**Background**

A machine-rental firm hires out equipment for banks, verges and rough land. It wants a radio-controlled, battery-driven tracked chassis that carries its own implements, such as mowing decks, underneath. Most hirers have never driven one. They hit stones, leave it in the rain and hose it down.

**Goals**

- Carry a 100 kg implement.
- 48 V, with 3 kW of drive power in all. Reach 4.5 km/h on the level. Climb 20° laden for ten minutes at a time, and hold there with the power off.
- Run for 2 hours at a mean draw of 2 kW.
- Mean ground pressure below 20 kPa, laden.
- Survive half the laden weight on one road wheel, and twice that in a bump, without permanent bending.
- Obey the radio at 100 m. A stop button or a lost link cuts the drives and sets the brakes within 0.5 s. Only a deliberate reset at the machine restarts it.
- Yard staff tension a track with hand tools, and change it with all wheels in place.
- One person opens the machine for service. It stays open, and shuts with less than 100 N.

**Constraints**

- At most 1,350 mm long, 1,350 mm wide and 700 mm high, to suit the firm's trailers and low branches. At most 300 kg without implement.
- Implements hang on four M8 bolts, 644 mm apart across the machine and 492 mm along it. Ground clearance between the tracks is at least 120 mm.
- 200 machines a year, at a works cost of about €7,000 each.
- The maker is a sheet-metal and welding shop. Its tumbling machine takes parts up to 300 mm long; longer edges are dressed by hand. It has no machine that can bore a whole frame.

# The design

**What the slope and the stones ask**

I take 260 kg for the chassis, so 360 kg laden, or 3,532 N. On 20° gravity pulls back 1,208 N. I add a tenth of the load on the ground for rolling, 332 N. Each track then pulls 770 N.

The road wheels stand 756 mm apart from first to last. A 100 mm track would press 3,532 / (2 × 756 × 100) = 23 kPa, which is too much. A 150 mm track gives 15.6 kPa. I buy an endless rubber one with steel cords, 72 mm pitch and 37 links.

Ten sprocket teeth give a pitch radius of 114.6 mm, so the climb needs 770 × 0.1146 = 88 N m a side. Two 1.5 kW brushless motors give 3.6 N m each at 4,000 rpm. With a 25:1 gearbox at 94 % that makes 85 N m, too little; 40:1 would slow the machine to 4.3 km/h. At 32:1 I get 108 N m and 5.4 km/h. A spring-applied brake of 6 N m on each motor holds 192 N m at the sprocket, against 69 N m from gravity.

**Wheels that follow the ground without losing the track**

Four pairs of road wheels run on each track. Fixing them all is cheapest, but then a stone lifts the whole side. Swinging them all fails differently: the end wheels are corners of the track's loop. At 1.5 kN of tension the track pushes the front one with 0.9 kN and the rear one with 1.8 kN, against about 0.4 kN of weight, so tension would tip them. I fix the end wheels and swing only the middle ones, each on its own 25 mm S355 rocker inside the roller beam.

The rocker swings ±10°, which is 23 mm at the wheel. A 200 N/mm polyurethane buffer carries it at rest, and a 600 N/mm bump stop joins in halfway up. At the top they hold 3.3 kN at the wheel; beyond that the rocker's eye meets the beam's roof. In bending, the bump stop's tapped hole is the rocker's weak section: 3.3 kN × 42 mm over 1,355 mm³ is 102 MPa.

Half the laden weight on one disc bends the 24 mm axle at the rocker's face: 1,766 N × 35.5 mm / 1,357 mm³ = 46 MPa. The beam is two 5 mm cheeks with a 12 mm roof between them, which leaves 15 mm of depth over each axle slot. I estimate 70 MPa there, and 140 in the double bump, against 235 at yield.

Two 40 mm square outriggers bolt each track frame to the hull with M10 screws from inside. A skid turn also drags the track sideways at the ground, 222 mm below them. With a friction of 0.7 that is 274 N m a side. Two braces from the floor ribs to the beam, 68 mm from the outriggers' feet, take it with about 2 kN each.

For tension, a square tube with the idler slides in the upper beam, pushed by an M16 screw. A grease cylinder would be quicker, but its seal is one more thing for a rental yard to look after. The screw's head and lock nut stand ahead of the rear post, where an open spanner reaches them with the track on. Travel is 100 mm: 70 in for changing a track, 30 out for stretch. A die spring, fitted 10 mm short at 219 N/mm, stays firm to 2.2 kN and then gives 12.5 mm when a stone gets in.

**A drive without a bored hull**

A chain from motors inside the hull would need tensioning and oil, so each gearmotor lies in line with its sprocket in a housing at the front. The sprocket stands 91 mm outside the gearbox's face. With 1.5 kN in both runs and the peak pull of 1.9 kN, it would put 4.9 kN × 91 mm = 446 N m on the gearbox's bearings. I give the shaft two 6206 bearings of its own, 43 mm apart, in a turned carrier. The outer one carries 4.9 × 75 / 43 = 8.5 kN, below its static rating of about 11 kN. The gearbox has a floating hollow output and passes on torque alone.

The shop can't bore the hull, so the side plate has only a laser-cut clearance hole. The carrier's spigot passes through, and its own turned register centres the gearbox.

A cover over the whole drive would be 302 mm long and miss the tumbler. I split it into a 268 mm housing and a 44 mm guard that laps under it.

**Sheet steel for hull and cover**

The cost aim and 200 a year decide this. Castings or a moulded cover need large tools, and a hirer's dent can't be hammered out of plastic. Hull and cover are laser-cut, folded or rolled, and welded: a 3 mm tub between 10 mm side plates, and a 1.5 mm cover. Both are powder-coated after welding, with seats and threads masked.

The lithium iron phosphate battery holds 51.2 V × 100 Ah = 5.1 kWh in 48 kg. Lead at 35 Wh/kg would weigh about 146 kg and break the mass limit. The pack lies low in the middle, and the electronics tray sits ahead of it.

The battery lifts out through a hatch of 820 × 685 mm, which leaves the deck as a narrow frame. A stone under a rigid end wheel twists the hull, and that frame carries it. I give the deck 45 mm corner radii, and estimate about 210 MPa at the rear corners. A bump doubles that to 420 MPa, which S355 wouldn't stand, so the deck is cut from S700MC. That yields at 700 MPa, and if the welds' heat took a third of it, 467 would be left.

Without lashing eyes the machine could break loose on its trailer in a hard stop, so the hull has four, of 8 mm plate. At 0.8 g the laden 360 kg pull with 2.8 kN, and two straps at 45° take 2.0 kN each. The front eyes are welded flat to the drives' end plates and reach down below the housings; the rear ones hang from the bar under the deck's tail. Even straight down, a strap bends the side plate's 23 mm tail with only 2.0 kN × 95 mm / 882 mm³ = 215 MPa, against 355. That leaves out the strap's pre-tension, and 3.3 kN in all would reach yield. Before release the firm must tell me how hard its straps are tightened, and the tail must be made deeper if the sum comes too near. Half a g sideways bends an eye with 0.88 kN × 38 mm / 427 mm³ = 78 MPa, against 235. A pull on each eye is to be tested.

The cover hinges at the rear. Shut, two gas springs give 2 × 585 N × 0.104 m = 122 N m, about the cover's own weight moment. Two screws lock it down on a foam gasket, and a breather vents the room.

**Stopping and wiring**

A safety relay breaks both brake leads, the controllers' enables and the main contactor. One pair of its channels comes from the stop button, the other from two watchdog relays. The receiver falls silent within 0.2 s of losing the link and the watchdogs drop 0.2 s later, so I count on 0.45 s in all. Only the key's spring-return position resets it.

Steel blocks radio, so one film aerial looks out through the light bar's window and a stub hangs under the deck's rear overhang.

Motor leads enter through glands and loop up to plugs on top of the controllers, which lift off with the tray in place. The 125 A fuse sits on the battery's pole.

**Order of building**

Weld, ream and tap, then coat. Build each track frame with its wheels and bolt it on. Fit drives, tray, battery and cover, and lever the tracks over the slackened idlers last.

**Check against the brief**

- **Payload and mounting:** met for pattern and bolt size, through two braced ribs. Strength under 100 kg is to be tested.
- **Voltage, power and speed:** met, at 48 V, 2 × 1.5 kW and 5.4 km/h against 4.5.
- **Climb and hold:** torque is met, 108 N m against 88, and so is holding, 192 N m against 69. The drives have no fan; I expect a quarter of an hour at rated torque before the thermistor cuts the current. To be tested.
- **Run time:** met, 5.1 kWh / 2 kW = 2.6 h against 2.
- **Ground pressure:** met, 15.6 kPa against 20.
- **Wheel loads:** rocker, axle and beam are estimated within yield. So are the deck's corners, with 210 MPa when the machine stands on a stone and 420 in the bump, against 700 for S700MC, and 467 beside its welds if their heat takes a third. To be tested.
- **Radio range and stopping time:** to be tested. The deliberate reset is met, by the key on the machine.
- **Track service:** an open 24 mm spanner sweeps about 28.6 mm from the screw's axis, and the upper beam leaves 30. Run in, I estimate 77 mm of slack where the guide horns need 65. Both are to be tested.
- **Cover:** the gas springs lift it and hold it open, and about 85 N pulls it shut; to be tested.
- **Size:** met, 1,187 × 1,220 × 602 mm against 1,350 × 1,350 × 700; taking up a stretched track adds at most 30 mm of length.
- **Mass:** estimated at 260 kg, to be weighed.
- **Clearance:** met, 139 mm against 120, under the braces at the track's edge.
- **Rain and hosing:** to be tested.
- **Cost:** not costed, so the €7,000 isn't shown; suppliers' prices and shop hours have to be added up first. Folded sheet, bought tracks, the screw tensioner and the unbored hull serve it.

Some weak spots stay open. There is no towing eye and no power outlet for an implement; I have to ask the firm whether it needs them. A full-speed crash into a wall isn't covered, and its load on the sprockets and their shafts is still to be worked out. Long edges cost hand work.

design.py (build123d, millimetres) builds the pieces and their assembly, and ends with product, the parts list, where each made piece names the folder of its shop programs. Its other words: bodies: what moves as one, the first standing still; joins: how the copies of a body hold; joints: a tree, each at 0 in the pose drawn; stops: copies that meet at the end of a range; loops: pins that close a linkage; couples: gears, screws, belts and cables; followers: pushed along until they touch; rolls: how it runs on the floor; springs: their two ends; cables: drawn only; order: each copy with the way it comes from, and how far; show: about six seconds of the product at work; along: threaded on before the wire is fixed; bends: pressed aside as the other moves; carries: the load of its use; yearly: how many are made in a year; spec: the ratings, loads, sizes and flows of such a product; drives: what moves each axis; tools: tool points with their payload. Part 1 of 4:

FILE: design.py
"""Tracked multifunction robot chassis: 48 V, two 1.5 kW track drives, sprung middle road wheels, hinged steel cover.

It drives toward -y, so its left side is +x. Pairs such as SPROCKET are (y, z).
"""
import math
from functools import cache

from build123d import *


SIDES = {"left": 1, "right": -1}
THREAD_PITCH = {3: 0.5, 4: 0.7, 5: 0.8, 6: 1, 8: 1.25, 10: 1.5, 16: 2}
TAP_DRILL = {3: 2.5, 4: 3.3, 5: 4.2, 6: 5, 8: 6.8, 10: 8.5, 16: 14}
CLEAR = {3: 3.4, 4: 4.5, 5: 5.5, 6: 6.6, 8: 9, 10: 11}
CLINCH = (8.7, 11, 4)  # self-clinching nut M6: hole, body, height
LEAD_IN = 0.5
EDGE_BREAK = 0.3  # on the free cut edges of sheets and plates too long to tumble, which are brushed or dressed by hand before welding
SHAFT_FIT, WHEEL_FIT, SEAT_PLAY = 0.01, 0.025, 0.02  # bearings: tight on k6 shafts and in the wheels' N7 seats, sliding in the carriers' H7 seats
RUBBER_FIT = 0.8  # plugs and grommets are this much larger than their holes
WASHERS = {8: (16, 8.4, 1.6), 12: (24, 13, 2.5)}  # ISO 7089: outside, bore, thickness

# Track: rubber track 150 x 72 x 37
TRACK_X, TRACK_W, TRACK_PITCH, LINKS = 535, 150, 72, 37
BAND_T, LUG_H, CORD = 16, 15.5, 8
SINK = 0.5  # the road wheels press this far into the rubber
POCKET_L, POCKET_W, POCKET_DEPTH = 38, 19, 12
HORN_H, HORN_IN, HORN_OUT, HORN_TIP = 20, 10, 22, (14, 20.5)
GUIDE_PLAY = 2  # each side, between the horns and every wheel
TRACK_PHASE, TRACK_SEAM = 0.3, (1, 0.6)  # the mould's parting lines: width, height

# Wheels
WHEEL_D, CARRIER_D, DISC_T = 125, 100, 24
WHEEL_OFFSET, CARRIER_OFFSET = 48, 36  # from the track's middle to a disc's middle
WHEEL_BEARING = (20, 42, 16, 27)  # 3004-2RS, double row: bore, outside, width, inner ring's outside
WHEEL_SEAT = (6 - WHEEL_BEARING[2], 6)  # the bearing's faces, from its disc's middle
WHEEL_CLIP = (44.5, 1.75, 1.85)  # DIN 472 42: groove diameter, clip, groove width
DISC_BORE, DISC_EDGE = 35, 1.5
GUIDE_RING = (114, 84, WHEEL_OFFSET - DISC_T / 2 - HORN_OUT - GUIDE_PLAY)  # on the large discs' inner faces: outside, inside, height
AXLE_D, AXLE_HOLE, AXLE_THREAD, AXLE_SEAT = 24, 24.25, 17, WHEEL_BEARING[0] - 0.01  # the seat is g6
AXLE_Z = WHEEL_D / 2 - SINK + BAND_T + LUG_H
BOGIE_Y, BOGIE_SPAN = (-202, 290), 264
WHEEL_Y = [y + way * BOGIE_SPAN / 2 for y in BOGIE_Y for way in (-1, 1)]
SPROCKET, IDLER, CARRIER = (-478, 255), (477, 274), (BOGIE_Y[0], 307)

# Bogies, inside the roller beam: the end wheels are fixed in the beam, and each middle wheel swings on a rocker from under a post
BOGIE_SWING, ROCKER_T, ROCKER_L, ROCKER_BOSS_R, ROCKER_WEB, ROCKER_HEEL = 10, 25, BOGIE_SPAN / 2, 20, (-24, -4), (45, 10)  # heel: behind the pivot, radius
PIVOT_D, PIVOT_PLAY, PIVOT_L, PIVOT_RISE = 20, 0.02, 70, 10
PIVOT_GROOVE, PIVOT_SCREW = (11, 18), (10, 16)  # round the pin's middle: width, diameter; the set screw that stands in it
PIVOT_Z, PIVOT_FACE = AXLE_Z + PIVOT_RISE, (50, 24)  # the rocker's thrust faces: length, width over both
BUSH_D, BUSH_L, BUSH_FLANGE, BUSH_FIT = 23, 20, (30, 1.5), 0.05  # ISO 3547
PIVOT_END_PLAY, PIVOT_SEAL, PIVOT_CAP = 0.2, 2, (27, 2, 5)  # each side: from rocker to bush; the O-ring's cord; the cap's rim, its height, and how deep it sits
PIVOT_BOSS, BOSS_SPIGOT, BOSS_PLAY = (38, 21), 35, 0.3  # outside the cheek: diameter, length
BUFFER, BUFFER_AT, BUFFER_STUD = (25, 34.5), 36, 10  # as fitted: pressed by 6 at rest (330 N at the wheel), by 12 at the top of the swing, just free at the bottom
BUMP_STOP, BUMP_STOP_AT = (25, 25), 90  # meets the roof halfway up the swing, and is pressed by 6.5 at its top: with the buffer, 3.3 kN at the wheel

# Track frame
TUBE, TUBE_WALL, TUBE_R = 40, 3, 4
BEAM_T, BEAM_GAP, BEAM_OVER, BEAM_SLOT = 5, 32, 22, 34
BEAM_DEPTH, BEAM_BOSS, BEAM_LOBE, BEAM_RAMP = 8, 20, 16, (40, 10)  # below the axles: 34 clear of the horns, but at the end axles and the pivots; ramps lead past these and the slots
BEAM_RISE = 40  # from the axles to the beam's roof
BEAM_ROOF_T = 12
BEAM_TOP = AXLE_Z + BEAM_RISE + BEAM_ROOF_T
BEAM_L, BEAM_Y = WHEEL_Y[-1] - WHEEL_Y[0] + 2 * BEAM_OVER, sum(BOGIE_Y) / 2
POST_TOP = CARRIER[1] + 22
UPPER_WALL, UPPER_Y = 2, (BOGIE_Y[0] + TUBE / 2, 378)
SLIDER, SLIDER_Y, TENSION = 35, (-300, 24), (-70, 30)  # the slider's ends, from the idler; its travel: in to fit the track, out as the track stretches
STOP_BOLT_Y, STOP_SLOT_W = 240, 10
TENSION_Z, TENSION_SCREW, TENSION_SLEEVE = 224, 160, (24, 48)  # the tapped sleeve in the rear post: diameter, length
TENSION_LUG, LUG_HOLE = (-20, 25, 20), 12.25  # place from the idler, thickness, below the screw
RECOIL_SPRING, SPRING_GUIDE = (40, 20, 66), (19.5, 6)  # ISO 10243: hole, rod, fitted length; the guide's stem and head
CAGE_SCREW = (12, 40, 10, 16, 18, 9)  # ISO 7379: shoulder and its length, thread and its length, head and its height
RECOIL = CAGE_SCREW[1] - TENSION_LUG[1] - WASHERS[12][2]
LUG_Y = IDLER[0] + TENSION_LUG[0]
SPRING_Y = (LUG_Y - RECOIL_SPRING[2], LUG_Y)
OUTRIGGER_Z, FLANGE, FLANGE_BOLTS = 222, (106, 72, 10), (74, 40)
RIB_T, RIB_H, RIB_PITCH, RIB_HOLE, RIB_HOLES = 6, 24, 28, 6, 26
IMPLEMENT_X, BATTERY_RIBS = 11.5 * RIB_PITCH, 180  # an implement hangs on M8 bolts through the ribs; two ribs lie under the battery
BRACE_X, BRACE_W, BRACE_FOOT_Z, BRACE_HOLES = 378, 22, 137, 4

# Hull
HULL_T, PLATE_T, HULL_X = 3, 10, 444  # HULL_X: the side plates' inner faces
HULL_OUT = HULL_X + PLATE_T
FLOOR_Z, DECK_Z, FRONT_Y, REAR_WALL_Y, TAIL_Y = 183, 288, -392, 345, 490
FLOOR_TOP, DECK_UNDER = FLOOR_Z + HULL_T, DECK_Z - HULL_T
SHELF_Y, SHELF_W, SHELF_LIP = 475, 824, 20
HATCH_W, HATCH_Y, HATCH_R = 820, (-348, 337), 45
REAR_BAR, BAR_VENTS, VENT_D = (40, 20, 2), 840, 4
RIB_Z = FLOOR_Z - RIB_H / 2
SPARE_HOLES = (142, 270, 16, 12)  # x, z, spacings
WALL_SCREW = (-80, 273)  # closes a spare fixing in the front wall: x, z
DRAIN_D, DRAIN_Z = 6, 12  # in the posts' rear walls

# Drive housings, measured from the sprocket's axis
HOUSING_T, HOUSING_X, GUARD_END = 2, 186, 488
HOUSING_PLUG_X, PLUG_HOLE = 318, 5  # in each housing's floor
NOSE_FRONT, NOSE_TOP, NOSE_BOTTOM, NOSE_BEVEL = -64, 69, -79, (20, 29)
NOSE_BACK, APRON_GAP = FRONT_Y - SPROCKET[0], 5  # above the deck, all stays so far ahead of the cover's apron
TIE, TIE_AT = (110, 4), ((NOSE_BACK, -63), (NOSE_BACK - APRON_GAP, 56))  # depth, thickness; the lower and upper tie's rear bottom edge
HOUSING_SCREWS, HOUSING_THREAD, HOUSING_HOLE = (-25, 62), 12, 6.6  # the wide holes take up the scatter of bends and welds
END_BORE, END_CABLE = 104, (68, 14)  # the brake lead's hole: place, diameter

# Lashing eyes, for the trailer's straps
LASHING_EYE = (40, 38, 8, 20)  # width, reach, thickness, hole
LASHING_AT = ((HOUSING_X - LASHING_EYE[2] / 2, -446, 160), (400, TAIL_Y - REAR_BAR[0] / 2, DECK_UNDER - REAR_BAR[1] - LASHING_EYE[1]))  # the front and rear holes

# Track drives, along x from the middle
TEETH, SPROCKET_T, TOOTH, SPROCKET_WINDOWS = 10, 15, (35, 14, 11), (78, 26)  # tooth: root, tip, height
PITCH_R = TEETH * TRACK_PITCH / math.tau
RATIO, MOTOR_NM, MOTOR_RPM, GEAR_EFFICIENCY = 32, 3.6, 4000, 0.94
GEAR_SQUARE, GEAR_PILOT, GEAR_PCD, GEAR_FLANGE_T = 90, (80, 4), 100, 14  # size 90 planetary flange
GEAR_L, MOTOR_L, MOTOR_SQUARE, MOTOR_FLANGE_T, MOTOR_SHAFT, BRAKE_L, BRAKE_D, BRAKE_PCD = 96, 114, 100, 10, 16, 36, 84, 72
MOTOR_X = HULL_X - GEAR_L
BRAKE_X = MOTOR_X - MOTOR_L
SHAFT_BEARING = (30, 62, 16, 40)  # 6206
SHAFT_CLIP = (65, 2, 2.15)  # DIN 472 62
BEARING_X, BEARING_FLOAT = (452, 495), 0.3
PILOT_PLAY, NOSE_PLAY = 0.04, 0.02
SHAFT_X, SHAFT_NOSE, SHAFT_COLLAR, SHAFT_THREAD = (408, 554), (25, 44), 36, 22
SHAFT_KEY = (8, 7, 4, 36)  # DIN 6885 A: width, height, depth in the shaft, length
KEYWAYS = {"gearbox": (SHAFT_NOSE[0], 428), "hub": (SHAFT_BEARING[0], 533)}  # on which diameter, middle
CARRIER_FLANGE, CARRIER_BODY, CARRIER_END, CARRIER_THROAT = (118, 12), 76, 523, 54
CARRIER_SPIGOT, CARRIER_REGISTER, SPIGOT_PLAY = (85, 9.5), 4, 0.5  # the spigot passes through the side plate, and its register, so deep, takes the gearbox's pilot
SEAL = (45, 62, 7)  # DIN 3760 AS
HUB_X = BEARING_X[1] + SHAFT_BEARING[2]
CLIP_X = HUB_X + BEARING_FLOAT
HUB_NOSE, HUB_SPIGOT, HUB_FLANGE, HUB_PCD, HUB_BOLTS = (40, 3), (50, 19), (116, 12), 96, 5
HUB_FACE = TRACK_X + SPROCKET_T / 2
END_WASHER = (42, 5)

# Cover
SKIN_T, COVER_W, COVER_Y, COVER_R = 1.5, 880, (-525, 502), (85, 50)
SILL_Z, NOSE_Z, CREASE_Z, SHOULDER_SLOPE = 293, 338, 487, 47
ROOF_R, CROWN = 1140, (100, 602)
SILL_T, SILL_W, SILL_FRONT = 3, 30, 40
GASKET, GASKET_X, GASKET_Y = (10, 7), 430, (-389, 486)  # the shut cover squeezes it to 5
LIGHT, LIGHT_Z, LIGHT_SCREW_X = (572, 29), 376, 301
DIFFUSER, DIFFUSER_SLOT, CHANNEL = (624, 42, 3), (11, 7.6), (19, 1.5)
LIGHT_BOARD, LIGHT_POSTS, LIGHT_LEDS, LIGHT_PLUG = (570, 26), (5, 135), 36, (-278, 7)
BOARD_T, STANDOFF, SPACER_D = 1.6, (4.2, 8), 7.1  # self-clinching standoffs, M3 and M5
SPACER_L = CHANNEL[0] + DIFFUSER[2]
PANEL, PANEL_Z, PANEL_DEPTH = (276, 106), 409, 15
SWITCH_HOLE, SWITCH_X = 22.3, {"stop": 104, "key": 46, "mode": -12}  # IEC 60947-5-1
METER, METER_HOLE, METER_X = (58, 30), (53, 25), -86
HANDLE_D, HANDLE_W, HANDLE_DROP, HANDLE_R, HANDLE_UP, HANDLE_Y, COLLAR = 6, 96, 34, 11, 12, -509, (12, 11)
HINGE, HINGE_X, COVER_OPEN = (499, 285), (-275, 0, 275), 70
KNUCKLE, HINGE_PIN_D, HINGE_LUG, HINGE_PLAY = (16, 50, 8.2), 8, (6, 15, 8.4), 1
HINGE_PIN_HEAD = (12, 2.5)
HINGE_GRIP = KNUCKLE[1] + 2 * (HINGE_LUG[0] + HINGE_PLAY)
LOCK_X, LOCK_Z = 145, 315
LOCK_LUG, LOCK_LUG_Y, LOCK_SLOT, LOCK_BLOCK, LOCK_SCREW = (26, 6), -370, (12, 7), (25, 12, 30), (30, 4)  # screw: length, cone
STAY_X, STAY_POST_D, STAY_PIN_D, STAY_THREAD, STAY_EYE = 396, 20, 10, 12, (20, 12)
STAY_LOW, STAY_HIGH, STAY_GUSSET = (150, 205), (390, 343), (100, 3)  # the springs' lever is 104 with the cover shut, 98 with it open
STAY_PLAY, STAY_GROOVE, STAY_TIP = 0.2, (8, 1.3), 5
STAY_TUBE, STAY_ROD = (18, 220), 8
SILL_IN = COVER_W / 2 - SKIN_T - SILL_W
UPPER_PIN, LOWER_PIN = (SILL_IN, 18, 6), (HULL_X, 24, 8)  # the wall that it stands on, collar, thread
PLUG_X, PLUG_Z, CLIP_Y, CLIP_Z, CLIP_H = -230, 345, (320, 90, -140, -370), 362, 7
LEAD_X, LEAD_Y, LEAD_END = 355, 440, 70  # the cover's lead runs back along the floor, then across the deck

# Driving lamp
LAMP_W, LAMP_PIVOT, LAMP_BRACKET_H, LAMP_BOLTS = 106, (-438, 227), 26, 60
LAMP_GLAND = (-140, 210)

# Battery and electrics
BATTERY, BATTERY_Y, BATTERY_PLAY, PAD_T = (520, 270, 220), 115, 2, 5
BATTERY_Z = FLOOR_TOP + PAD_T
RIB_Y = (FRONT_Y + 2 * HULL_T + RIB_T / 2, *(y + RIB_T for y in BOGIE_Y), BATTERY_Y - BATTERY_RIBS / 2, BATTERY_Y + BATTERY_RIBS / 2)
RAIL, STOP_L, STRAP_X, STRAP_W, STRAP_T = (35, 15), 120, 130, 40, 2
STRAP_PAD, STRAP_PAD_Y, STRAP_GAP = (40, 60, 6), 90, 4
RAIL_OFFSET = BATTERY[1] / 2 + BATTERY_PLAY + RAIL[0] / 2
STRAP_BOLT = RAIL_OFFSET + 4
BATTERY_POLES, BATTERY_DATA, BATTERY_CHARGE, BATTERY_GRIPS = (200, -105, 5), (-60, 60), (-60, 50), (220, 120, 36)
TRAY, TRAY_Y, TRAY_BOSS, TRAY_BOLTS = (770, 250, 6), -190, (20, 18), (444, 228)
TRAY_TOP = FLOOR_TOP + TRAY_BOSS[1] + TRAY[2]
FOOT_T = 4
UNITS = {  # place on the tray, size of the case, spacing of the feet's holes
    "left controller": ((305, -5), (120, 150, 55), (138, 120)),
    "right controller": ((-305, -5), (120, 150, 55), (138, 120)),
    "safety relay": ((140, -5), (90, 44, 40), (108, 0)),
    "isolator": ((120, 75), (110, 56, 40), (0, 74)),
    "contactor": ((-60, 75), (70, 56, 60), (0, 74)),
    "minus bar": ((-170, 75), (94, 26, 20), (0, 44)),
    "small fuse": ((-50, 10), (44, 16, 22), (62, 0)),
    "converter": ((-150, -55), (70, 90, 32), (88, 0)),
    "receiver": ((150, -65), (46, 34, 16), (64, 0)),
}
STUD_H, STUD_FLATS, BOOT, MAIN_FUSE = 12, 13, (20, 20), (34, 24)
STUDS = {"isolator": (-42, 42), "contactor": (-22, 22), "minus bar": (-36, -12, 12, 36)}  # M8, along x
BOARD, BOARD_AT, BOARD_HOLES, BOARD_POST = (140, 90), (0, -60), (128, 78), (8, 10)
SOCKETS = {"cover": (-32, 37), "safety": (4, 37), "battery": (24, 37), "supply": (-61, 14), "enable": (-61, -2), "right drive": (-61, -20),
           "receiver": (61, 10), "left drive": (61, -14), "lamp": (-32, -37)}
GLANDS = {12: (15, 22, 6, 17), 25: (29, 32, 14, 32)}  # thread: across flats, height, bore, across the locknut
MOTOR_GLANDS = {"phases": (305, 25), "hall": (262, 12), "brake": (224, 12)}
CHARGE_X, BREATHER_X, BAY_Z, CHARGE_HOLE = BATTERY_CHARGE[0], 60, BATTERY_Z + BATTERY_CHARGE[1], 24.5
AERIAL, AERIAL_HOLE, AERIAL_THREAD, AERIAL_AT = (8, 60), 6.6, 14, (320, 415)  # hangs under the deck's overhang
FILM, FILM_X, FILM_FEED = (44, 24, 0.3), -292, (6, -7.5)  # the front aerial, behind the light's window: size, its outer end; the feed's size and height

UP, DOWN = (Align.CENTER, Align.CENTER, Align.MIN), (Align.CENTER, Align.CENTER, Align.MAX)


# ---------------------------------------------------------------- features that many pieces share

def rod(d, z0, z1, mode=Mode.ADD):
    """A cylinder about z between two heights, at each of the present locations."""
    with Locations((0, 0, (z0 + z1) / 2)):
        Cylinder(d / 2, abs(z1 - z0), mode=mode)


def bore(d, z0, z1):
    rod(d, z0, z1, Mode.SUBTRACT)


def hexagon(flats, z0, z1, mode=Mode.ADD):
    add(Solid.extrude(Face(Wire.make_polygon([Vector(flats / math.sqrt(3), 0, z0).rotate(Axis.Z, 60 * k) for k in range(6)])), (0, 0, z1 - z0)), mode=mode)


def drilled_depth(m, depth):
    return depth + 3 * THREAD_PITCH[m]


def tapped(m, depth):
    """A blind thread down from each of the present locations, with its core hole and the drill's point."""
    core, bottom = TAP_DRILL[m], drilled_depth(m, depth)
    bore(m, 0, -depth)
    bore(core, 0, -bottom)
    with Locations((0, 0, -bottom)):
        Cone(0, core / 2, core / 2 / math.tan(math.radians(59)), align=DOWN, mode=Mode.SUBTRACT)


def rims(part, *circles):
    """The round edges about z with the given (diameter, height)."""
    return [e for e in part.edges().filter_by(GeomType.CIRCLE)
            if any(abs(2 * e.radius - d) < 1e-3 and (e.arc_center - Vector(0, 0, z)).length < 1e-3 for d, z in circles)]


def outline_edges(part):
    """The cut edges round a flat piece and its cut-outs, on both faces, without the round holes."""
    return [e for e in part.edges().filter_by(Plane.XY) if not e.is_closed]


def grid(dx, dy):
    """Two or four places about the origin."""
    return sorted({(i * dx / 2 + 0.0, j * dy / 2 + 0.0) for i in (-1, 1) for j in (-1, 1)})


def circle_of(pcd, count, start=0):
    return [tuple(Vector(pcd / 2, 0).rotate(Axis.Z, start + 360 * k / count))[:2] for k in range(count)]


def folded(points, t, r):
    """The section of a bent sheet: one face runs through the points, the metal lies to its left, r is the inside radius."""
    near = [Vector(p) for p in points]
    left = [(b - a).normalized().rotate(Axis.Z, 90) for a, b in zip(near, near[1:])]
    far = [p + (a + b) * (t / (1 + a.dot(b))) for p, a, b in zip(near, left[:1] + left, left + left[-1:])]
    section = Face(Wire.make_polygon(near + far[::-1]))
    for p, q, a, b in zip(near[1:], far[1:], left, left[1:]):
        for corner, radius in zip((p, q), (r + t, r) if a.cross(b).Z > 0 else (r, r + t)):
            section = section.fillet_2d(radius, [section.vertices().sort_by_distance(corner)[0]])
    return section


def box_tube(w, h, wall, r=TUBE_R):
    with BuildSketch() as section:
        RectangleRounded(w, h, r)
        RectangleRounded(w - 2 * wall, h - 2 * wall, r - wall, mode=Mode.SUBTRACT)
    return section.sketch


def plan(width, y0, y1, r0, r1):
    """A rectangle between y0 and y1, with corners of r0 in front and r1 behind."""
    with BuildSketch() as shape:
        with Locations((0, (y0 + y1) / 2)):
            Rectangle(width, y1 - y0)
        for end, radius in ((0, r0), (-1, r1)):
            if radius:
                fillet(shape.vertices().group_by(Axis.Y)[end], radius)
    return shape.sketch


def ring(outside, inside, height):
    with BuildPart() as piece:
        rod(outside, 0, height)
        bore(inside, 0, height)
    return piece.part


# ---------------------------------------------------------------- hull (one weldment)

def nose_points(inset=0):
    """The faceted outline of a drive housing about the sprocket's axis, from the top rear round to the bottom rear."""
    front, top, bottom, (run, rise) = NOSE_FRONT + inset, NOSE_TOP - inset, NOSE_BOTTOM + inset, NOSE_BEVEL
    return [(NOSE_BACK, top), (front + run, top), (front, top - rise), (front, bottom + rise), (front + run, bottom), (NOSE_BACK, bottom)]


def from_sprocket(y, z):
    return y - SPROCKET[0], z - SPROCKET[1]


SIDE_INSET = 2 * HOUSING_T  # guard and housing both lie on the side plate's edge


def housing_threads(inset=HOUSING_T):
    """The M5 holes for a housing, in the upper and lower edge of side plate and end plate."""
    return [Plane((x, y, 0), z_dir=(0, way, 0)) for y, way in ((NOSE_TOP - inset, 1), (NOSE_BOTTOM + inset, -1)) for x in HOUSING_SCREWS]


def make_side_plate():
    """Its hole for the drive is no seat: the bearing carrier passes through it, and centres the gearbox itself."""
    with BuildPart() as plate:
        with BuildSketch() as outline:
            body = [(FRONT_Y, FLOOR_Z), (REAR_WALL_Y, FLOOR_Z), (REAR_WALL_Y, 250), (REAR_WALL_Y + 30, DECK_UNDER - REAR_BAR[1]),
                    (TAIL_Y, DECK_UNDER - REAR_BAR[1]), (TAIL_Y, DECK_Z), (FRONT_Y, DECK_Z)]
            Polygon(*nose_points(SIDE_INSET), *(from_sprocket(*p) for p in body), align=None)
            fillet([v for v in outline.vertices() if abs(v.X - NOSE_BACK) > 1], 4)
            Circle((CARRIER_SPIGOT[0] + SPIGOT_PLAY) / 2, mode=Mode.SUBTRACT)
            with Locations(*circle_of(GEAR_PCD, 4, 45)):
                Circle(CLEAR[8] / 2, mode=Mode.SUBTRACT)
            with Locations(*(from_sprocket(y, OUTRIGGER_Z) for y in BOGIE_Y)), Locations(*grid(*FLANGE_BOLTS)):
                Circle(CLEAR[10] / 2, mode=Mode.SUBTRACT)
            with Locations(from_sprocket(*STAY_LOW)):
                Circle(CLEAR[LOWER_PIN[2]] / 2, mode=Mode.SUBTRACT)
        extrude(amount=PLATE_T / 2, both=True)
        chamfer(outline_edges(plate), EDGE_BREAK)
        with Locations(*housing_threads(SIDE_INSET)):
            tapped(5, HOUSING_THREAD)
    return plate.part


def make_end_plate():
    with BuildPart() as plate:
        with BuildSketch() as outline:
            (_, top), *nose = nose_points(HOUSING_T)
            wall_top = DECK_UNDER - SPROCKET[1]
            Polygon(*nose, (NOSE_BACK, wall_top - APRON_GAP), (NOSE_BACK - APRON_GAP, wall_top), (NOSE_BACK - APRON_GAP, top), align=None)
            fillet(outline.vertices(), 4)
            Circle(END_BORE / 2, mode=Mode.SUBTRACT)
            with Locations((END_CABLE[0], 0)):
                Circle(END_CABLE[1] / 2, mode=Mode.SUBTRACT)
        extrude(amount=PLATE_T / 2, both=True)
        with Locations(*housing_threads()):
            tapped(5, HOUSING_THREAD)
    return plate.part


TIE_L = HULL_X - HOUSING_X - PLATE_T


def make_housing_tie():
    """Above and below each gearmotor, it joins side plate and end plate into a box that takes the track's pull."""
    with BuildPart() as tie:
        extrude(plan(TIE_L, -TIE[0], 0, 0, 0), TIE[1])
    return tie.part


SPARE_PLACES = [(s * SPARE_HOLES[0] + dx, SPARE_HOLES[1] + dz) for s in SIDES.values() for dx, dz in grid(*SPARE_HOLES[2:])]


def folded_tub():
    """Front wall, floor and rear shelf; the origin lies under the floor."""
    front_holes = [(s * x, SPROCKET[1], thread + 0.5) for s in SIDES.values() for x, thread in MOTOR_GLANDS.values()]
    front_holes += [(*LAMP_GLAND, 12.5), (*WALL_SCREW, CLINCH[0]), *((s * LAMP_BOLTS / 2, LAMP_PIVOT[1], CLINCH[0]) for s in SIDES.values())]
    front_holes += [(*at, PLUG_HOLE) for at in SPARE_PLACES]
    with BuildPart() as tub:
        section = folded([(FRONT_Y, DECK_UNDER - FLOOR_Z), (FRONT_Y, 0), (SHELF_Y - HULL_T, 0), (SHELF_Y - HULL_T, HULL_T - SHELF_LIP)], HULL_T, HULL_T)
        extrude(Plane.YZ * section, HULL_X, both=True)
        with Locations(*((s * (SHELF_W / 2 + 50), REAR_WALL_Y + 100) for s in SIDES.values())):
            Box(100, 200, 100, mode=Mode.SUBTRACT)
        for x, z, d in front_holes:
            with Locations(Plane((x, FRONT_Y, z - FLOOR_Z), z_dir=(0, 1, 0))):
                bore(d, 0, HULL_T)
    return tub.part


def make_tub():
    """Only the shelf's sides and its lip stand free; the other edges lie in welds."""
    with BuildPart() as tub:
        add(folded_tub())
        sides = [e for e in tub.edges().filter_by(Plane.YZ) if abs(abs(e.center().X) - SHELF_W / 2) < 1e-3 and e.center().Y > REAR_WALL_Y + 1]
        chamfer([*sides, *tub.edges().filter_by(Axis.X).group_by(Axis.Z)[0]], EDGE_BREAK)
    return tub.part


def make_rear_wall():
    middle = (FLOOR_TOP + DECK_UNDER) / 2
    with BuildPart() as wall:
        with BuildSketch():
            Rectangle(2 * HULL_X, DECK_UNDER - FLOOR_TOP)
            for x, d in ((CHARGE_X, CHARGE_HOLE), (BREATHER_X, 12.5)):
                with Locations((x, BAY_Z - middle)):
                    Circle(d / 2, mode=Mode.SUBTRACT)
        extrude(amount=HULL_T)
    return wall.part


def make_deck():
    """The frame round the hatch carries the hull's twist on uneven ground, so its corners are as round as the gas springs allow."""
    with BuildPart() as deck:
        extrude(plan(2 * HULL_X, FRONT_Y, TAIL_Y, 0, 0), HULL_T)
        extrude(plan(HATCH_W, *HATCH_Y, HATCH_R, HATCH_R), HULL_T, mode=Mode.SUBTRACT)
        chamfer(outline_edges(deck), EDGE_BREAK)
        with Locations(AERIAL_AT):
            bore(AERIAL_HOLE, 0, HULL_T)
    return deck.part


def make_rear_bar():
    with BuildPart() as bar:
        extrude(box_tube(*REAR_BAR), HULL_X, both=True)
        with Locations(*(Plane((0, 0, z), z_dir=(0, -1, 0)) for z, _ in grid(BAR_VENTS, 0))):
            bore(VENT_D, 0, REAR_BAR[1])  # vents the closed tube, from below
    return bar.part


def make_floor_rib():
    with BuildPart() as rib:
        with BuildSketch():
            Rectangle(2 * HULL_OUT, RIB_H)
            with GridLocations(RIB_PITCH, 0, RIB_HOLES, 1):
                Circle(RIB_HOLE / 2, mode=Mode.SUBTRACT)
            with Locations(*grid(2 * BRACE_X, 0), *grid(2 * IMPLEMENT_X, 0)):
                Circle(CLEAR[8] / 2, mode=Mode.SUBTRACT)
        extrude(amount=RIB_T / 2, both=True)
        chamfer(rib.edges().filter_by(Plane.XY), EDGE_BREAK)
    return rib.part


def eye_plate(width, reach, t, hole_w, hole_l=0):
    """A lug with a round nose about its hole or slot; its foot lies toward -x."""
    with BuildPart() as lug:
        with BuildSketch():
            Circle(width / 2)
            Rectangle(reach, width, align=(Align.MAX, Align.CENTER))
            if hole_l:
                SlotOverall(hole_l, hole_w, rotation=90, mode=Mode.SUBTRACT)
            else:
                Circle(hole_w / 2, mode=Mode.SUBTRACT)
        extrude(amount=t / 2, both=True)
    return lug.part


def make_hinge_lug():
    t, width, hole = HINGE_LUG
    return eye_plate(width, HINGE[0] - TAIL_Y, t, hole)


LOCK_SLOT_Z = LOCK_Z - (LOCK_SLOT[1] - 6) / 2


def make_lock_lug():
    """The lock screw's cone slides in under the slot's upper edge, and draws the cover down."""
    return eye_plate(LOCK_LUG[0], LOCK_SLOT_Z - DECK_Z, LOCK_LUG[1], *LOCK_SLOT[::-1])


def make_lashing_eye():
    """The front ones lie flat on the end plates and reach below the housings; the rear ones hang from the rear bar."""
    return eye_plate(*LASHING_EYE)


def make_battery_rail():
    with BuildPart() as rail:
        Box(BATTERY[0], *RAIL, align=UP)
        with Locations(*((x, STRAP_BOLT - RAIL_OFFSET) for x in (-STRAP_X, STRAP_X))):
            Hole(8 / 2)
    return rail.part


def make_battery_stop():
    with BuildPart() as stop:
        Box(STOP_L, *RAIL, align=UP)
    return stop.part


def sleeve(outside, inside, length):
    """A turned bush, with its outer edges broken."""
    with BuildPart() as piece:
        rod(outside, 0, length)
        bore(inside, 0, length)
        chamfer(rims(piece, (outside, 0), (outside, length)), LEAD_IN)
    return piece.part


def make_tray_boss():
    return sleeve(TRAY_BOSS[0], 6, TRAY_BOSS[1])


def drive_housing(side):
    """From its open inner end at z = 0 out to the side plate's outer face."""
    points = nose_points()
    points[0], points[-1] = (NOSE_BACK - APRON_GAP, NOSE_TOP), (NOSE_BACK - 2, NOSE_BOTTOM)
    with BuildPart() as housing:
        extrude(folded(points, HOUSING_T, HOUSING_T), HULL_OUT - HOUSING_X, dir=(0, 0, side))
        with Locations(*((0, 0, side * (x - HOUSING_X + PLATE_T / 2)) for x in (HOUSING_X, HULL_X))), Locations(*housing_threads()):
            bore(HOUSING_HOLE, 0, HOUSING_T)
        with Locations(Plane((0, NOSE_BOTTOM, side * (HOUSING_PLUG_X - HOUSING_X)), z_dir=(0, 1, 0))):
            bore(PLUG_HOLE, 0, HOUSING_T)
    return housing.part


def make_drive_housing():
    return drive_housing(SIDES["left"])


def make_right_drive_housing():
    return drive_housing(SIDES["right"])


def make_carrier_guard():
    """Laps under the housing's outer end at z = 0, and reaches over the bearing carrier into the track's loop; turned over, it fits the other side."""
    points = nose_points(HOUSING_T)
    points[0], points[-1] = ((NOSE_BACK - APRON_GAP, z) for _, z in (points[0], points[-1]))
    with BuildPart() as guard:
        extrude(folded(points, HOUSING_T, HOUSING_T), GUARD_END - HULL_X, dir=(0, 0, 1))
        with Locations((0, 0, PLATE_T / 2)), Locations(*housing_threads(SIDE_INSET)):
            bore(HOUSING_HOLE, 0, HOUSING_T)
    return guard.part


def make_lamp_bracket():
    """A U about the lamp's pivot, open toward -y."""
    half, back = LAMP_W / 2, FRONT_Y - LAMP_PIVOT[0] - HULL_T
    with BuildPart() as bracket:
        extrude(folded([(-half, -LAMP_BRACKET_H / 2), (-half, back), (half, back), (half, -LAMP_BRACKET_H / 2)], HULL_T, HULL_T), LAMP_BRACKET_H / 2, both=True)
        fillet(bracket.edges().filter_by(Axis.X).group_by(Axis.Y)[0], 10)
        with Locations(Plane.YZ):
            Hole(CLEAR[6] / 2)
        with Locations(Plane.XZ), Locations(*grid(LAMP_BOLTS, 0)):
            Hole(CLEAR[6] / 2)
    return bracket.part


# ---------------------------------------------------------------- track frames (two weldments)

END_AXLES = [(WHEEL_Y[end] - BEAM_Y, 0) for end in (0, -1)]
WHEEL_LIFT = ROCKER_L * math.sin(math.radians(BOGIE_SWING)) + PIVOT_RISE * (1 - math.cos(math.radians(BOGIE_SWING)))


def make_beam_cheek():
    """One side of the roller beam; the origin is midway between the posts, at the axles' height."""
    top, end, (run, rise) = BEAM_RISE + BEAM_ROOF_T, BEAM_L / 2, BEAM_RAMP
    slot, pivot, lobe, boss = WHEEL_Y[2] - BEAM_Y, BOGIE_Y[1] - BEAM_Y, PIVOT_BOSS[0] / 2, end - 2 * BEAM_OVER
    half = [(slot - BEAM_SLOT / 2 - run, -BEAM_DEPTH), (slot - BEAM_SLOT / 2, rise - BEAM_DEPTH), (slot + BEAM_SLOT / 2, rise - BEAM_DEPTH), (slot + BEAM_SLOT / 2 + run, -BEAM_DEPTH),
            (pivot - lobe - run, -BEAM_DEPTH), (pivot - lobe, -BEAM_LOBE), (pivot + lobe, -BEAM_LOBE), (pivot + lobe + run, -BEAM_DEPTH),
            (boss - run, -BEAM_DEPTH), (boss, -BEAM_BOSS), (end, -BEAM_BOSS), (end, top)]
    with BuildPart() as cheek:
        with BuildSketch() as outline:
            Polygon(*half, *((-x, y) for x, y in half[::-1]), align=None)
            fillet(outline.vertices().group_by(Axis.Y)[0], 15)
            with Locations(*((x, round(WHEEL_LIFT) - 3 - 50) for x in (-slot, slot))):
                SlotCenterToCenter(100, BEAM_SLOT, rotation=90, mode=Mode.SUBTRACT)
            with Locations((-pivot, PIVOT_RISE), (pivot, PIVOT_RISE)):
                Circle((BOSS_SPIGOT + BOSS_PLAY) / 2, mode=Mode.SUBTRACT)
            with Locations(*END_AXLES):
                Circle(AXLE_HOLE / 2, mode=Mode.SUBTRACT)
        extrude(amount=BEAM_T / 2, both=True)
        chamfer(outline_edges(cheek), EDGE_BREAK)
    return cheek.part


def make_beam_roof():
    with BuildPart() as roof:
        Box(BEAM_GAP, BEAM_L, BEAM_ROOF_T, align=UP)
    return roof.part


BEAM_W, BOSS_FACE = BEAM_GAP + 2 * BEAM_T, PIVOT_FACE[1] / 2 + PIVOT_END_PLAY + BUSH_FLANGE[1]
BOSS_REACH = BEAM_W / 2 - BOSS_FACE


def make_pivot_boss():
    """Its shoulder lies on the cheek's outer face at z = 0. Each pair is welded against a gauge, which keeps their gap, and is then reamed in line."""
    outside, length = PIVOT_BOSS
    with BuildPart() as boss:
        rod(outside, 0, length)
        rod(BOSS_SPIGOT, -BOSS_REACH, 0)
        bore(BUSH_D, -BOSS_REACH, length)
        chamfer(rims(boss, (outside, length), (BOSS_SPIGOT, -BOSS_REACH), (BUSH_D, length), (BUSH_D, -BOSS_REACH)), LEAD_IN)
    return boss.part


def post_drain():
    with Locations(Plane((0, 0, DRAIN_Z), z_dir=(0, 1, 0))):
        bore(DRAIN_D, 0, TUBE / 2)


def make_front_post():
    with BuildPart() as post:
        extrude(box_tube(TUBE, TUBE, TUBE_WALL), POST_TOP - BEAM_TOP)
        with Locations(Plane((0, 0, CARRIER[1] - BEAM_TOP), z_dir=(1, 0, 0))):
            Hole(AXLE_HOLE / 2)
        post_drain()
    return post.part


def make_rear_post():
    with BuildPart() as post:
        extrude(box_tube(TUBE, TUBE, TUBE_WALL), IDLER[1] - TUBE / 2 - BEAM_TOP)
        with Locations(Plane((0, 0, TENSION_Z - BEAM_TOP), z_dir=(0, 1, 0))):
            Hole(AXLE_HOLE / 2)
        post_drain()
    return post.part


def make_tension_sleeve():
    """The tension screw's nut, welded through the rear post."""
    return sleeve(TENSION_SLEEVE[0], 16, TENSION_SLEEVE[1])


def make_upper_beam():
    with BuildPart() as beam:
        extrude(box_tube(TUBE, TUBE, UPPER_WALL), UPPER_Y[1] - UPPER_Y[0])
        with Locations(Plane((0, 0, STOP_BOLT_Y - UPPER_Y[0]), z_dir=(1, 0, 0))):
            Hole(CLEAR[8] / 2)
    return beam.part


OUTRIGGER_L = TRACK_X - TUBE / 2 - HULL_OUT - FLANGE[2]


def make_outrigger():
    with BuildPart() as tube:
        extrude(box_tube(TUBE, TUBE, TUBE_WALL), OUTRIGGER_L)
    return tube.part


def make_flange():
    with BuildPart() as flange:
        with BuildSketch():
            RectangleRounded(*FLANGE[:2], 8)
            with Locations(*grid(*FLANGE_BOLTS)):
                Circle(10 / 2, mode=Mode.SUBTRACT)
            Circle(10 / 2, mode=Mode.SUBTRACT)  # vents the outrigger
        extrude(amount=FLANGE[2])
    return flange.part


def make_brace():
    """From a floor rib down to the roller beam; the origin is its bolt."""
    foot = Vector(TRACK_X - BEAM_GAP / 2 - BEAM_T - BRACE_X, BRACE_FOOT_Z - RIB_Z)
    with BuildPart() as brace:
        with BuildSketch():
            with Locations(foot * 0.55):
                SlotCenterToCenter(foot.length * 1.1, BRACE_W, rotation=math.degrees(math.atan2(foot.Y, foot.X)))
            with Locations(foot):
                Rectangle(100, 100, align=(Align.MIN, Align.CENTER), mode=Mode.SUBTRACT)
            Circle(CLEAR[8] / 2, mode=Mode.SUBTRACT)
            with Locations(*(foot.normalized() * RIB_PITCH * (k + 1) for k in range(BRACE_HOLES))):
                Circle(RIB_HOLE / 2, mode=Mode.SUBTRACT)
        extrude(amount=RIB_T / 2, both=True)
    return brace.part


# ---------------------------------------------------------------- bogies, wheels and tensioners

def axle_half(offset):
    return offset + WHEEL_SEAT[1] - 0.3


def axle(offset):
    """A fixed axle with a bearing seat and an M8 thread at each end."""
    seat, half, shoulder = AXLE_SEAT, axle_half(offset), offset + WHEEL_SEAT[0]
    with BuildPart() as piece:
        rod(AXLE_D, -shoulder, shoulder)
        rod(seat, -half, half)
        chamfer(rims(piece, (seat, half), (seat, -half)), LEAD_IN)
        with Locations(Pos(Z=half), Pos(Z=-half) * Rot(X=180)):
            tapped(8, AXLE_THREAD)
    return piece.part


def make_wheel_axle():
    return axle(WHEEL_OFFSET)


def make_carrier_axle():
    return axle(CARRIER_OFFSET)


def disc(d, guide=None):
    """An aluminium wheel on a double-row bearing, which goes in from the outer face, +z; its guide ring runs beside the track's horns."""
    half, seat = DISC_T / 2, WHEEL_BEARING[1] - WHEEL_FIT
    with BuildPart() as piece:
        rod(d, -half, half)
        bore(DISC_BORE, -half, half)
        bore(seat, WHEEL_SEAT[0], half)
        bore(WHEEL_CLIP[0], WHEEL_SEAT[1], WHEEL_SEAT[1] + WHEEL_CLIP[2])
        chamfer(rims(piece, (d, half), (d, -half)), DISC_EDGE)
        chamfer(rims(piece, (seat, half)), 1)
        if guide:
            outside, inside, height = guide
            rod(outside, -half - height, -half)
            bore(inside, -half - height, -half)
            chamfer(rims(piece, (outside, -half - height)), DISC_EDGE)
    return piece.part


def make_wheel_disc():
    return disc(WHEEL_D, GUIDE_RING)


def make_carrier_disc():
    return disc(CARRIER_D)


def rocker_outline():
    (low, high), (back, heel_r), swing = ROCKER_WEB, ROCKER_HEEL, math.radians(BOGIE_SWING)
    heel = Vector(-back, (BEAM_RISE - PIVOT_RISE - heel_r - back * math.sin(swing)) / math.cos(swing))
    with BuildSketch() as outline:
        Polygon((-ROCKER_BOSS_R, 0), (-PIVOT_SCREW[0] - 4, low), (ROCKER_L, low), (ROCKER_L, high), (0, high), align=None)
        Circle(ROCKER_BOSS_R)
        with Locations((ROCKER_L, -PIVOT_RISE)):
            Circle(BEAM_RISE - WHEEL_LIFT)
        with Locations(heel / 2):
            SlotCenterToCenter(heel.length, 2 * heel_r, rotation=math.degrees(math.atan2(heel.Y, heel.X)))
        fillet([v for v in outline.vertices() if -ROCKER_BOSS_R / 2 - 5 < v.X < ROCKER_L], 3)
    return outline.sketch


def make_rocker():
    """Swings about the origin, its wheel toward +x. The beam's roof stops its eye at the top of the swing, and its heel at the bottom."""
    low, high = ROCKER_WEB
    with BuildPart() as rocker:
        extrude(rocker_outline(), ROCKER_T / 2, both=True)
        with Locations(*(Plane((0, 0, way * PIVOT_FACE[1] / 2), x_dir=(1, 0, 0), z_dir=(0, 0, way)) for way in (-1, 1))):
            Box(PIVOT_FACE[0], ROCKER_L, ROCKER_T, align=UP, mode=Mode.SUBTRACT)
        Hole(PIVOT_D / 2)
        with Locations((ROCKER_L, -PIVOT_RISE)):
            Hole(AXLE_HOLE / 2)
        with Locations(Plane((0, 0, 0), z_dir=(0, 1, 0))):
            bore(PIVOT_SCREW[0], low, 0)
        with Locations(*(Plane((x, high, 0), z_dir=(0, 1, 0)) for x in (BUFFER_AT, BUMP_STOP_AT))):
            tapped(6, BUFFER_STUD + 2)
    return rocker.part


def make_pivot_pin():
    """Hardened and ground. The rocker's set screw stands in its groove, and its ends swing in the two bushes."""
    journal, half, (width, root) = PIVOT_D - PIVOT_PLAY, PIVOT_L / 2, PIVOT_GROOVE
    with BuildPart() as pin:
        rod(journal, -half, half)
        bore(PIVOT_D, -width / 2, width / 2)
        rod(root, -width / 2, width / 2)
        chamfer(rims(pin, (journal, -half), (journal, half)), 1)
    return pin.part


GUIDE_STEM, GUIDE_THREAD = RECOIL_SPRING[2] - RECOIL, CAGE_SCREW[3] + 3


def make_spring_guide():
    """The recoil spring bears on its head at z = 0, and the tension screw on the head's back; its stem meets the slider's lug before the spring is overloaded."""
    stem, head = SPRING_GUIDE
    with BuildPart() as guide:
        rod(stem, 0, GUIDE_STEM)
        rod(RECOIL_SPRING[0], -head, 0)
        chamfer(rims(guide, (stem, GUIDE_STEM), (RECOIL_SPRING[0], -head)), LEAD_IN)
        with Locations((0, 0, GUIDE_STEM)):
            tapped(CAGE_SCREW[2], GUIDE_THREAD)
    return guide.part


def make_slider():
    """Telescopes in the upper beam, along z; the origin is the idler's axis."""
    with BuildPart() as slider:
        extrude(Pos(Z=SLIDER_Y[0]) * box_tube(SLIDER, SLIDER, TUBE_WALL), SLIDER_Y[1] - SLIDER_Y[0])
        with BuildSketch(Plane.YZ):
            Circle(AXLE_HOLE / 2)
            with Locations((0, STOP_BOLT_Y - IDLER[0] - sum(TENSION) / 2)):
                SlotCenterToCenter(TENSION[1] - TENSION[0] - (STOP_SLOT_W - 8), STOP_SLOT_W, rotation=90)
        extrude(amount=SLIDER, both=True, mode=Mode.SUBTRACT)
    return slider.part


def make_slider_lug():
    with BuildPart() as lug:
        extrude(plan(SLIDER - 2 * TUBE_R + 5, -TENSION_LUG[2], IDLER[1] - SLIDER / 2 - TENSION_Z, 10, 0), TENSION_LUG[1])
        Hole(LUG_HOLE / 2)
    return lug.part


# ---------------------------------------------------------------- track drives

def make_bearing_carrier():
    """z is measured from the side plate's outer face. The bearings slide in by hand, and float a little between shoulder and circlip."""
    end, seat, (spigot, reach) = CARRIER_END - HULL_OUT, SHAFT_BEARING[1] + SEAT_PLAY, CARRIER_SPIGOT
    with BuildPart() as carrier:
        rod(spigot, -reach, 0)
        rod(CARRIER_FLANGE[0], 0, CARRIER_FLANGE[1])
        rod(CARRIER_BODY, 0, end)
        bore(GEAR_PILOT[0], -reach, CARRIER_REGISTER - reach)  # H7
        bore(CARRIER_THROAT, -reach, end)
        bore(seat, BEARING_X[0] - HULL_OUT, end)
        bore(SHAFT_CLIP[0], CLIP_X - HULL_OUT, CLIP_X - HULL_OUT + SHAFT_CLIP[2])
        chamfer(rims(carrier, (seat, end), (CARRIER_BODY, end), (CARRIER_FLANGE[0], CARRIER_FLANGE[1])), 1)
        chamfer(rims(carrier, (spigot, -reach), (GEAR_PILOT[0], -reach)), LEAD_IN)
        with Locations(*circle_of(GEAR_PCD, 4, 45)):
            Hole(CLEAR[8] / 2)
    return carrier.part


SHAFT_L = SHAFT_X[1] - SHAFT_X[0]

def make_drive_shaft():
    """From the gearbox end at z = 0; the keyways face +x."""
    seat, nose = SHAFT_BEARING[0] + SHAFT_FIT, SHAFT_NOSE[0] - NOSE_PLAY
    with BuildPart() as shaft:
        rod(nose, 0, SHAFT_NOSE[1])
        rod(seat, SHAFT_NOSE[1], SHAFT_L)
        rod(SHAFT_COLLAR, BEARING_X[0] + SHAFT_BEARING[2] - SHAFT_X[0], BEARING_X[1] - SHAFT_X[0])
        chamfer(rims(shaft, (nose, 0), (seat, SHAFT_NOSE[1]), (seat, SHAFT_L)), 1)
        with Locations((0, 0, SHAFT_L)):
            tapped(10, SHAFT_THREAD)
        width, height, depth, length = SHAFT_KEY
        for d, middle in KEYWAYS.values():
            with BuildSketch(Plane.YZ.offset(d / 2 - depth)):
                with Locations((0, middle - SHAFT_X[0])):
                    SlotOverall(length, width, rotation=90)
            extrude(amount=height, mode=Mode.SUBTRACT)
    return shaft.part


HUB_L, HUB_BORE, HUB_KEYWAY = HUB_FACE + HUB_FLANGE[1] - HUB_X, SHAFT_BEARING[0] + 0.04, SHAFT_BEARING[0] / 2 + 3.3


def make_hub():
    """From the end that bears on the outer bearing at z = 0; the seal runs on its neck."""
    face = HUB_FACE - HUB_X
    with BuildPart() as hub:
        rod(HUB_NOSE[0], 0, HUB_NOSE[1])
        rod(SEAL[0], HUB_NOSE[1], face)
        rod(HUB_SPIGOT[0], face - HUB_SPIGOT[1], face)
        rod(HUB_FLANGE[0], face, HUB_L)
        bore(HUB_BORE, 0, HUB_L)
        chamfer(rims(hub, (SEAL[0], HUB_NOSE[1]), (HUB_SPIGOT[0], face - HUB_SPIGOT[1]), (HUB_FLANGE[0], HUB_L)), 1)
        chamfer(rims(hub, (HUB_BORE, 0)), LEAD_IN)
        Box(HUB_KEYWAY, SHAFT_KEY[0], HUB_L, align=(Align.MIN, Align.CENTER, Align.MIN), mode=Mode.SUBTRACT)
        with Locations(*circle_of(HUB_PCD, HUB_BOLTS)):
            Hole(8 / 2)
    return hub.part


def make_sprocket():
    """A tooth points along +x; the track's cores bear on the root circle."""
    root, (wide, tip, high) = PITCH_R - CORD, TOOTH
    with BuildPart() as sprocket:
        with BuildSketch() as outline:
            Circle(root)
            with PolarLocations(0, TEETH):
                Polygon((root - 3, -wide / 2), (root + high, -tip / 2), (root + high, tip / 2), (root - 3, wide / 2), align=None)
            fillet(outline.vertices(), 5)
            Circle(HUB_SPIGOT[0] / 2 + 0.15, mode=Mode.SUBTRACT)
            with Locations(*circle_of(HUB_PCD, HUB_BOLTS)):
                Circle(11 / 2, mode=Mode.SUBTRACT)
            with Locations(*circle_of(2 * SPROCKET_WINDOWS[0], HUB_BOLTS, 180 / HUB_BOLTS)):
                Circle(SPROCKET_WINDOWS[1] / 2, mode=Mode.SUBTRACT)
        extrude(amount=SPROCKET_T / 2, both=True)
    return sprocket.part


def make_end_washer():
    return ring(END_WASHER[0], CLEAR[10], END_WASHER[1])


# ---------------------------------------------------------------- cover (one weldment; z is measured from its lower edge)

def cover_plan(inset):
    return plan(COVER_W - 2 * inset, COVER_Y[0] + inset, COVER_Y[1] - inset, COVER_R[0] - inset, COVER_R[1] - inset)


def shoulder_plane(side, inset=0):
    slope = math.radians(SHOULDER_SLOPE)
    return Plane((side * COVER_W / 2, 0, CREASE_Z - SILL_Z), x_dir=(0, 1, 0), z_dir=(side * math.sin(slope), 0, math.cos(slope))).offset(-inset)


@cache
def cover_room():
    """The room inside the cover. Its sheets lie on this body's faces and meet in open corners, which are welded and ground."""
    with BuildPart() as room:
        extrude(cover_plan(SKIN_T), CROWN[1])
        with Locations(Plane((0, CROWN[0], CROWN[1] - ROOF_R - SILL_Z), x_dir=(0, 0, -1), z_dir=(1, 0, 0))):
            Cylinder(ROOF_R - SKIN_T, 2 * COVER_W, mode=Mode.INTERSECT)
        for side in SIDES.values():
            split(bisect_by=shoulder_plane(side, SKIN_T), keep=Keep.BOTTOM)
    return room.part


def upright_faces():
    return [f for f in cover_room().faces() if abs(f.normal_at().Z) < 1e-6]


def foot_edges(skirt):
    """The outer edges along a skirt's foot, which stand free; its top and its ends lie in the welds."""
    return [e for e in skirt.edges() if e.bounding_box().max.Z < NOSE_Z - SILL_Z + 1e-3 and cover_room().distance_to(e @ 0.5) > SKIN_T - 1e-3]


def make_roof():
    with BuildPart() as roof:
        thicken(cover_room().faces().sort_by(Axis.Z)[-1], SKIN_T)
    return roof.part


def make_shoulder():
    plane = shoulder_plane(1, SKIN_T / 2)
    face = next(f for f in cover_room().faces() if (f.normal_at() - plane.z_dir).length < 1e-6)
    with BuildPart() as shoulder:
        extrude(plane.to_local_coords(face), SKIN_T, dir=(0, 0, 1))
    return shoulder.part


def make_front_skirt():
    """The front with the light's window, both front corners and both sides."""
    with BuildPart() as skirt:
        for face in upright_faces():
            if face.center().Y < COVER_Y[1] - COVER_R[1]:
                thicken(face, SKIN_T)
        with Locations((0, FRONT_Y, NOSE_Z - SILL_Z)):
            Box(2 * COVER_W, 200, 100, align=(Align.CENTER, Align.MAX, Align.MAX), mode=Mode.SUBTRACT)
        with BuildSketch(Plane.XZ.offset(-COVER_Y[0])):
            with Locations((0, LIGHT_Z - SILL_Z)):
                RectangleRounded(*LIGHT, 2)
                with Locations(*grid(2 * LIGHT_SCREW_X, 0)):
                    Circle(CLEAR[5] / 2)
        extrude(amount=-SKIN_T, mode=Mode.SUBTRACT)
        with Locations(Plane((0, STAY_HIGH[0], STAY_HIGH[1] - SILL_Z), z_dir=(1, 0, 0))):
            Hole(CLEAR[6] / 2)
        window = max(skirt.faces().sort_by(Axis.Y)[0].inner_wires(), key=lambda wire: wire.length)
        chamfer([*foot_edges(skirt), *window.edges()], EDGE_BREAK)
    return skirt.part


def make_rear_skirt():
    with BuildPart() as skirt:
        for face in upright_faces():
            if face.center().Y > COVER_Y[1] - COVER_R[1]:
                thicken(face, SKIN_T)
        with Locations((0, COVER_Y[1], PANEL_Z - SILL_Z)):
            Box(PANEL[0], 10, PANEL[1], mode=Mode.SUBTRACT)
        window = skirt.faces().sort_by(Axis.Y)[-1].inner_wires()[0]
        chamfer([*foot_edges(skirt), *window.edges()], EDGE_BREAK)
    return skirt.part


def make_nose_floor():
    """Closes the nose from below, and turns down into the apron."""
    floor = NOSE_Z - SILL_Z
    with BuildPart() as nose:
        extrude(Plane.YZ * folded([(COVER_Y[0], floor), (FRONT_Y, floor), (FRONT_Y, 0)], SKIN_T, SKIN_T), COVER_W / 2, both=True)
        extrude(cover_plan(SKIN_T), 2 * floor, mode=Mode.INTERSECT)
        with Locations((0, HANDLE_Y, floor)), Locations(*grid(HANDLE_W, 0)):
            bore(CLEAR[6], 0, SKIN_T)
        with Locations(*(Plane((x, FRONT_Y, LOCK_Z - SILL_Z), z_dir=(0, 1, 0)) for x in (-LOCK_X, LOCK_X))):
            bore(CLEAR[6], 0, SKIN_T)
        chamfer(nose.edges().filter_by(Axis.X).group_by(Axis.Z)[0].sort_by(Axis.Y)[0], EDGE_BREAK)
    return nose.part


def make_sill():
    front, rear = FRONT_Y + SKIN_T, COVER_Y[1] - SKIN_T
    with BuildPart() as sill:
        extrude(plan(COVER_W - 2 * SKIN_T, front, rear, 0, COVER_R[1] - SKIN_T), SILL_T)
        extrude(plan(2 * SILL_IN, front + SILL_FRONT, rear - SILL_W, 10, COVER_R[1] - SILL_W), SILL_T, mode=Mode.SUBTRACT)
        with BuildSketch():
            with Locations(*((x, LOCK_LUG_Y) for x in (-LOCK_X, LOCK_X))):
                RectangleRounded(LOCK_LUG[0] + 8, LOCK_LUG[1] + 8, 2)
        extrude(amount=SILL_T, mode=Mode.SUBTRACT)
        chamfer(outline_edges(sill), EDGE_BREAK)
    return sill.part


def make_panel():
    """The recess for the switches; its face is z = 0, and its rims reach out to the rear skirt."""
    rim = PANEL_DEPTH - SKIN_T
    with BuildPart() as panel:
        for plane, span, across in ((Plane.XZ, *PANEL), (Plane.YZ, *PANEL[::-1])):
            extrude(plane * folded([(span / 2, rim), (span / 2, 0), (-span / 2, 0), (-span / 2, rim)], SKIN_T, SKIN_T), across / 2 - SKIN_T, both=True)
        with Locations(*((x, 0) for x in SWITCH_X.values())):
            Hole(SWITCH_HOLE / 2)
        with Locations((METER_X, 0)):
            Box(*METER_HOLE, 10, mode=Mode.SUBTRACT)
    return panel.part


def make_knuckle():
    return sleeve(KNUCKLE[0], KNUCKLE[2], KNUCKLE[1])


STAY_POST_L = SILL_W - STAY_GUSSET[1]


def make_stay_post():
    return sleeve(STAY_POST_D, CLEAR[6], STAY_POST_L)


def make_stay_gusset():
    """Stands on the sill's inner edge, and carries the stay post's inner end at the origin."""
    (foot, t), sill, head = STAY_GUSSET, SILL_Z + SILL_T - STAY_HIGH[1], STAY_POST_D / 2 + 5
    with BuildPart() as gusset:
        with BuildSketch() as outline:
            Polygon((-foot / 2, sill), (foot / 2, sill), (foot / 2, sill + 8), (head, head), (-head, head), (-foot / 2, sill + 8), align=None)
            fillet([v for v in outline.vertices() if v.Y > sill + 1], 8)
            Circle(CLEAR[6] / 2, mode=Mode.SUBTRACT)
        extrude(amount=t)
    return gusset.part


LOCK_THREAD_Z = LOCK_Z - SILL_Z - SILL_T


def make_lock_block():
    """Stands on the sill, behind the apron."""
    with BuildPart() as block:
        Box(*LOCK_BLOCK, align=UP)
        with Locations(Plane((0, 0, LOCK_THREAD_Z), z_dir=(0, 1, 0))):
            Hole(6 / 2)
    return block.part


def stay_collar(wall_x):
    return wall_x - STAY_X - STAY_EYE[1] / 2 - STAY_PLAY


def stay_pin(wall_x, head, m):
    """The pivot of a gas spring, screwed to a wall at z = 0 from the other side."""
    collar = stay_collar(wall_x)
    groove = collar + STAY_EYE[1] + 2 * STAY_PLAY
    with BuildPart() as pin:
        rod(head, -collar, 0)
        rod(STAY_PIN_D, -groove - STAY_TIP, -collar)
        rod(STAY_PIN_D, -groove - STAY_GROOVE[1], -groove, Mode.SUBTRACT)
        rod(STAY_GROOVE[0], -groove - STAY_GROOVE[1], -groove)
        chamfer(rims(pin, (STAY_PIN_D, -groove - STAY_TIP), (head, 0)), LEAD_IN)
        tapped(m, STAY_THREAD)
    return pin.part


def make_upper_stay_pin():
    return stay_pin(*UPPER_PIN)


def make_lower_stay_pin():
    return stay_pin(*LOWER_PIN)


def make_handle():
    """Hangs from z = 0; both ends are threaded M6."""
    with BuildPart() as handle:
        with BuildLine(Plane.XZ):
            FilletPolyline((-HANDLE_W / 2, HANDLE_UP), (-HANDLE_W / 2, -HANDLE_DROP), (HANDLE_W / 2, -HANDLE_DROP), (HANDLE_W / 2, HANDLE_UP), radius=HANDLE_R)
        with BuildSketch(Plane((-HANDLE_W / 2, 0, HANDLE_UP))):
            Circle(HANDLE_D / 2)
        sweep()
    return handle.part


def make_handle_collar():
    return sleeve(COLLAR[0], HANDLE_D, COLLAR[1])


def make_diffuser():
    """The light bar's spacers pass through its slots and bear on the skirt, so the screws don't squeeze it, and it can grow and shrink."""
    with BuildPart() as diffuser:
        with BuildSketch():
            RectangleRounded(*DIFFUSER[:2], 3)
            with Locations(*grid(2 * LIGHT_SCREW_X, 0)):
                SlotOverall(*DIFFUSER_SLOT, mode=Mode.SUBTRACT)
        extrude(amount=DIFFUSER[2])
    return diffuser.part


LIGHT_POST_X = [(k - (LIGHT_POSTS[0] - 1) / 2) * LIGHT_POSTS[1] for k in range(LIGHT_POSTS[0])]


def make_light_channel():
    """Carries the light board, and its edges keep the diffuser against the skirt; its back is z = 0."""
    (depth, t), half = CHANNEL, DIFFUSER[1] / 2
    with BuildPart() as channel:
        extrude(Plane.YZ * folded([(-half, depth), (-half, 0), (half, 0), (half, depth)], t, t), DIFFUSER[0] / 2, both=True)
        with Locations(*grid(2 * LIGHT_SCREW_X, 0)):
            Hole(SPACER_D / 2)
        with Locations(*((x, 0) for x in LIGHT_POST_X)):
            Hole(STANDOFF[0] / 2)
    return channel.part


def make_light_board():
    with BuildPart() as board:
        Box(*LIGHT_BOARD, BOARD_T, align=UP)
        with Locations(*((x, 0) for x in LIGHT_POST_X)):
            Hole(3.2 / 2)
    return board.part


# ---------------------------------------------------------------- battery mount and electronics tray

def make_battery_pad():
    with BuildPart() as pad:
        extrude(plan(BATTERY[0] - 10, 5 - BATTERY[1] / 2, BATTERY[1] / 2 - 5, 10, 10), PAD_T)
    return pad.part
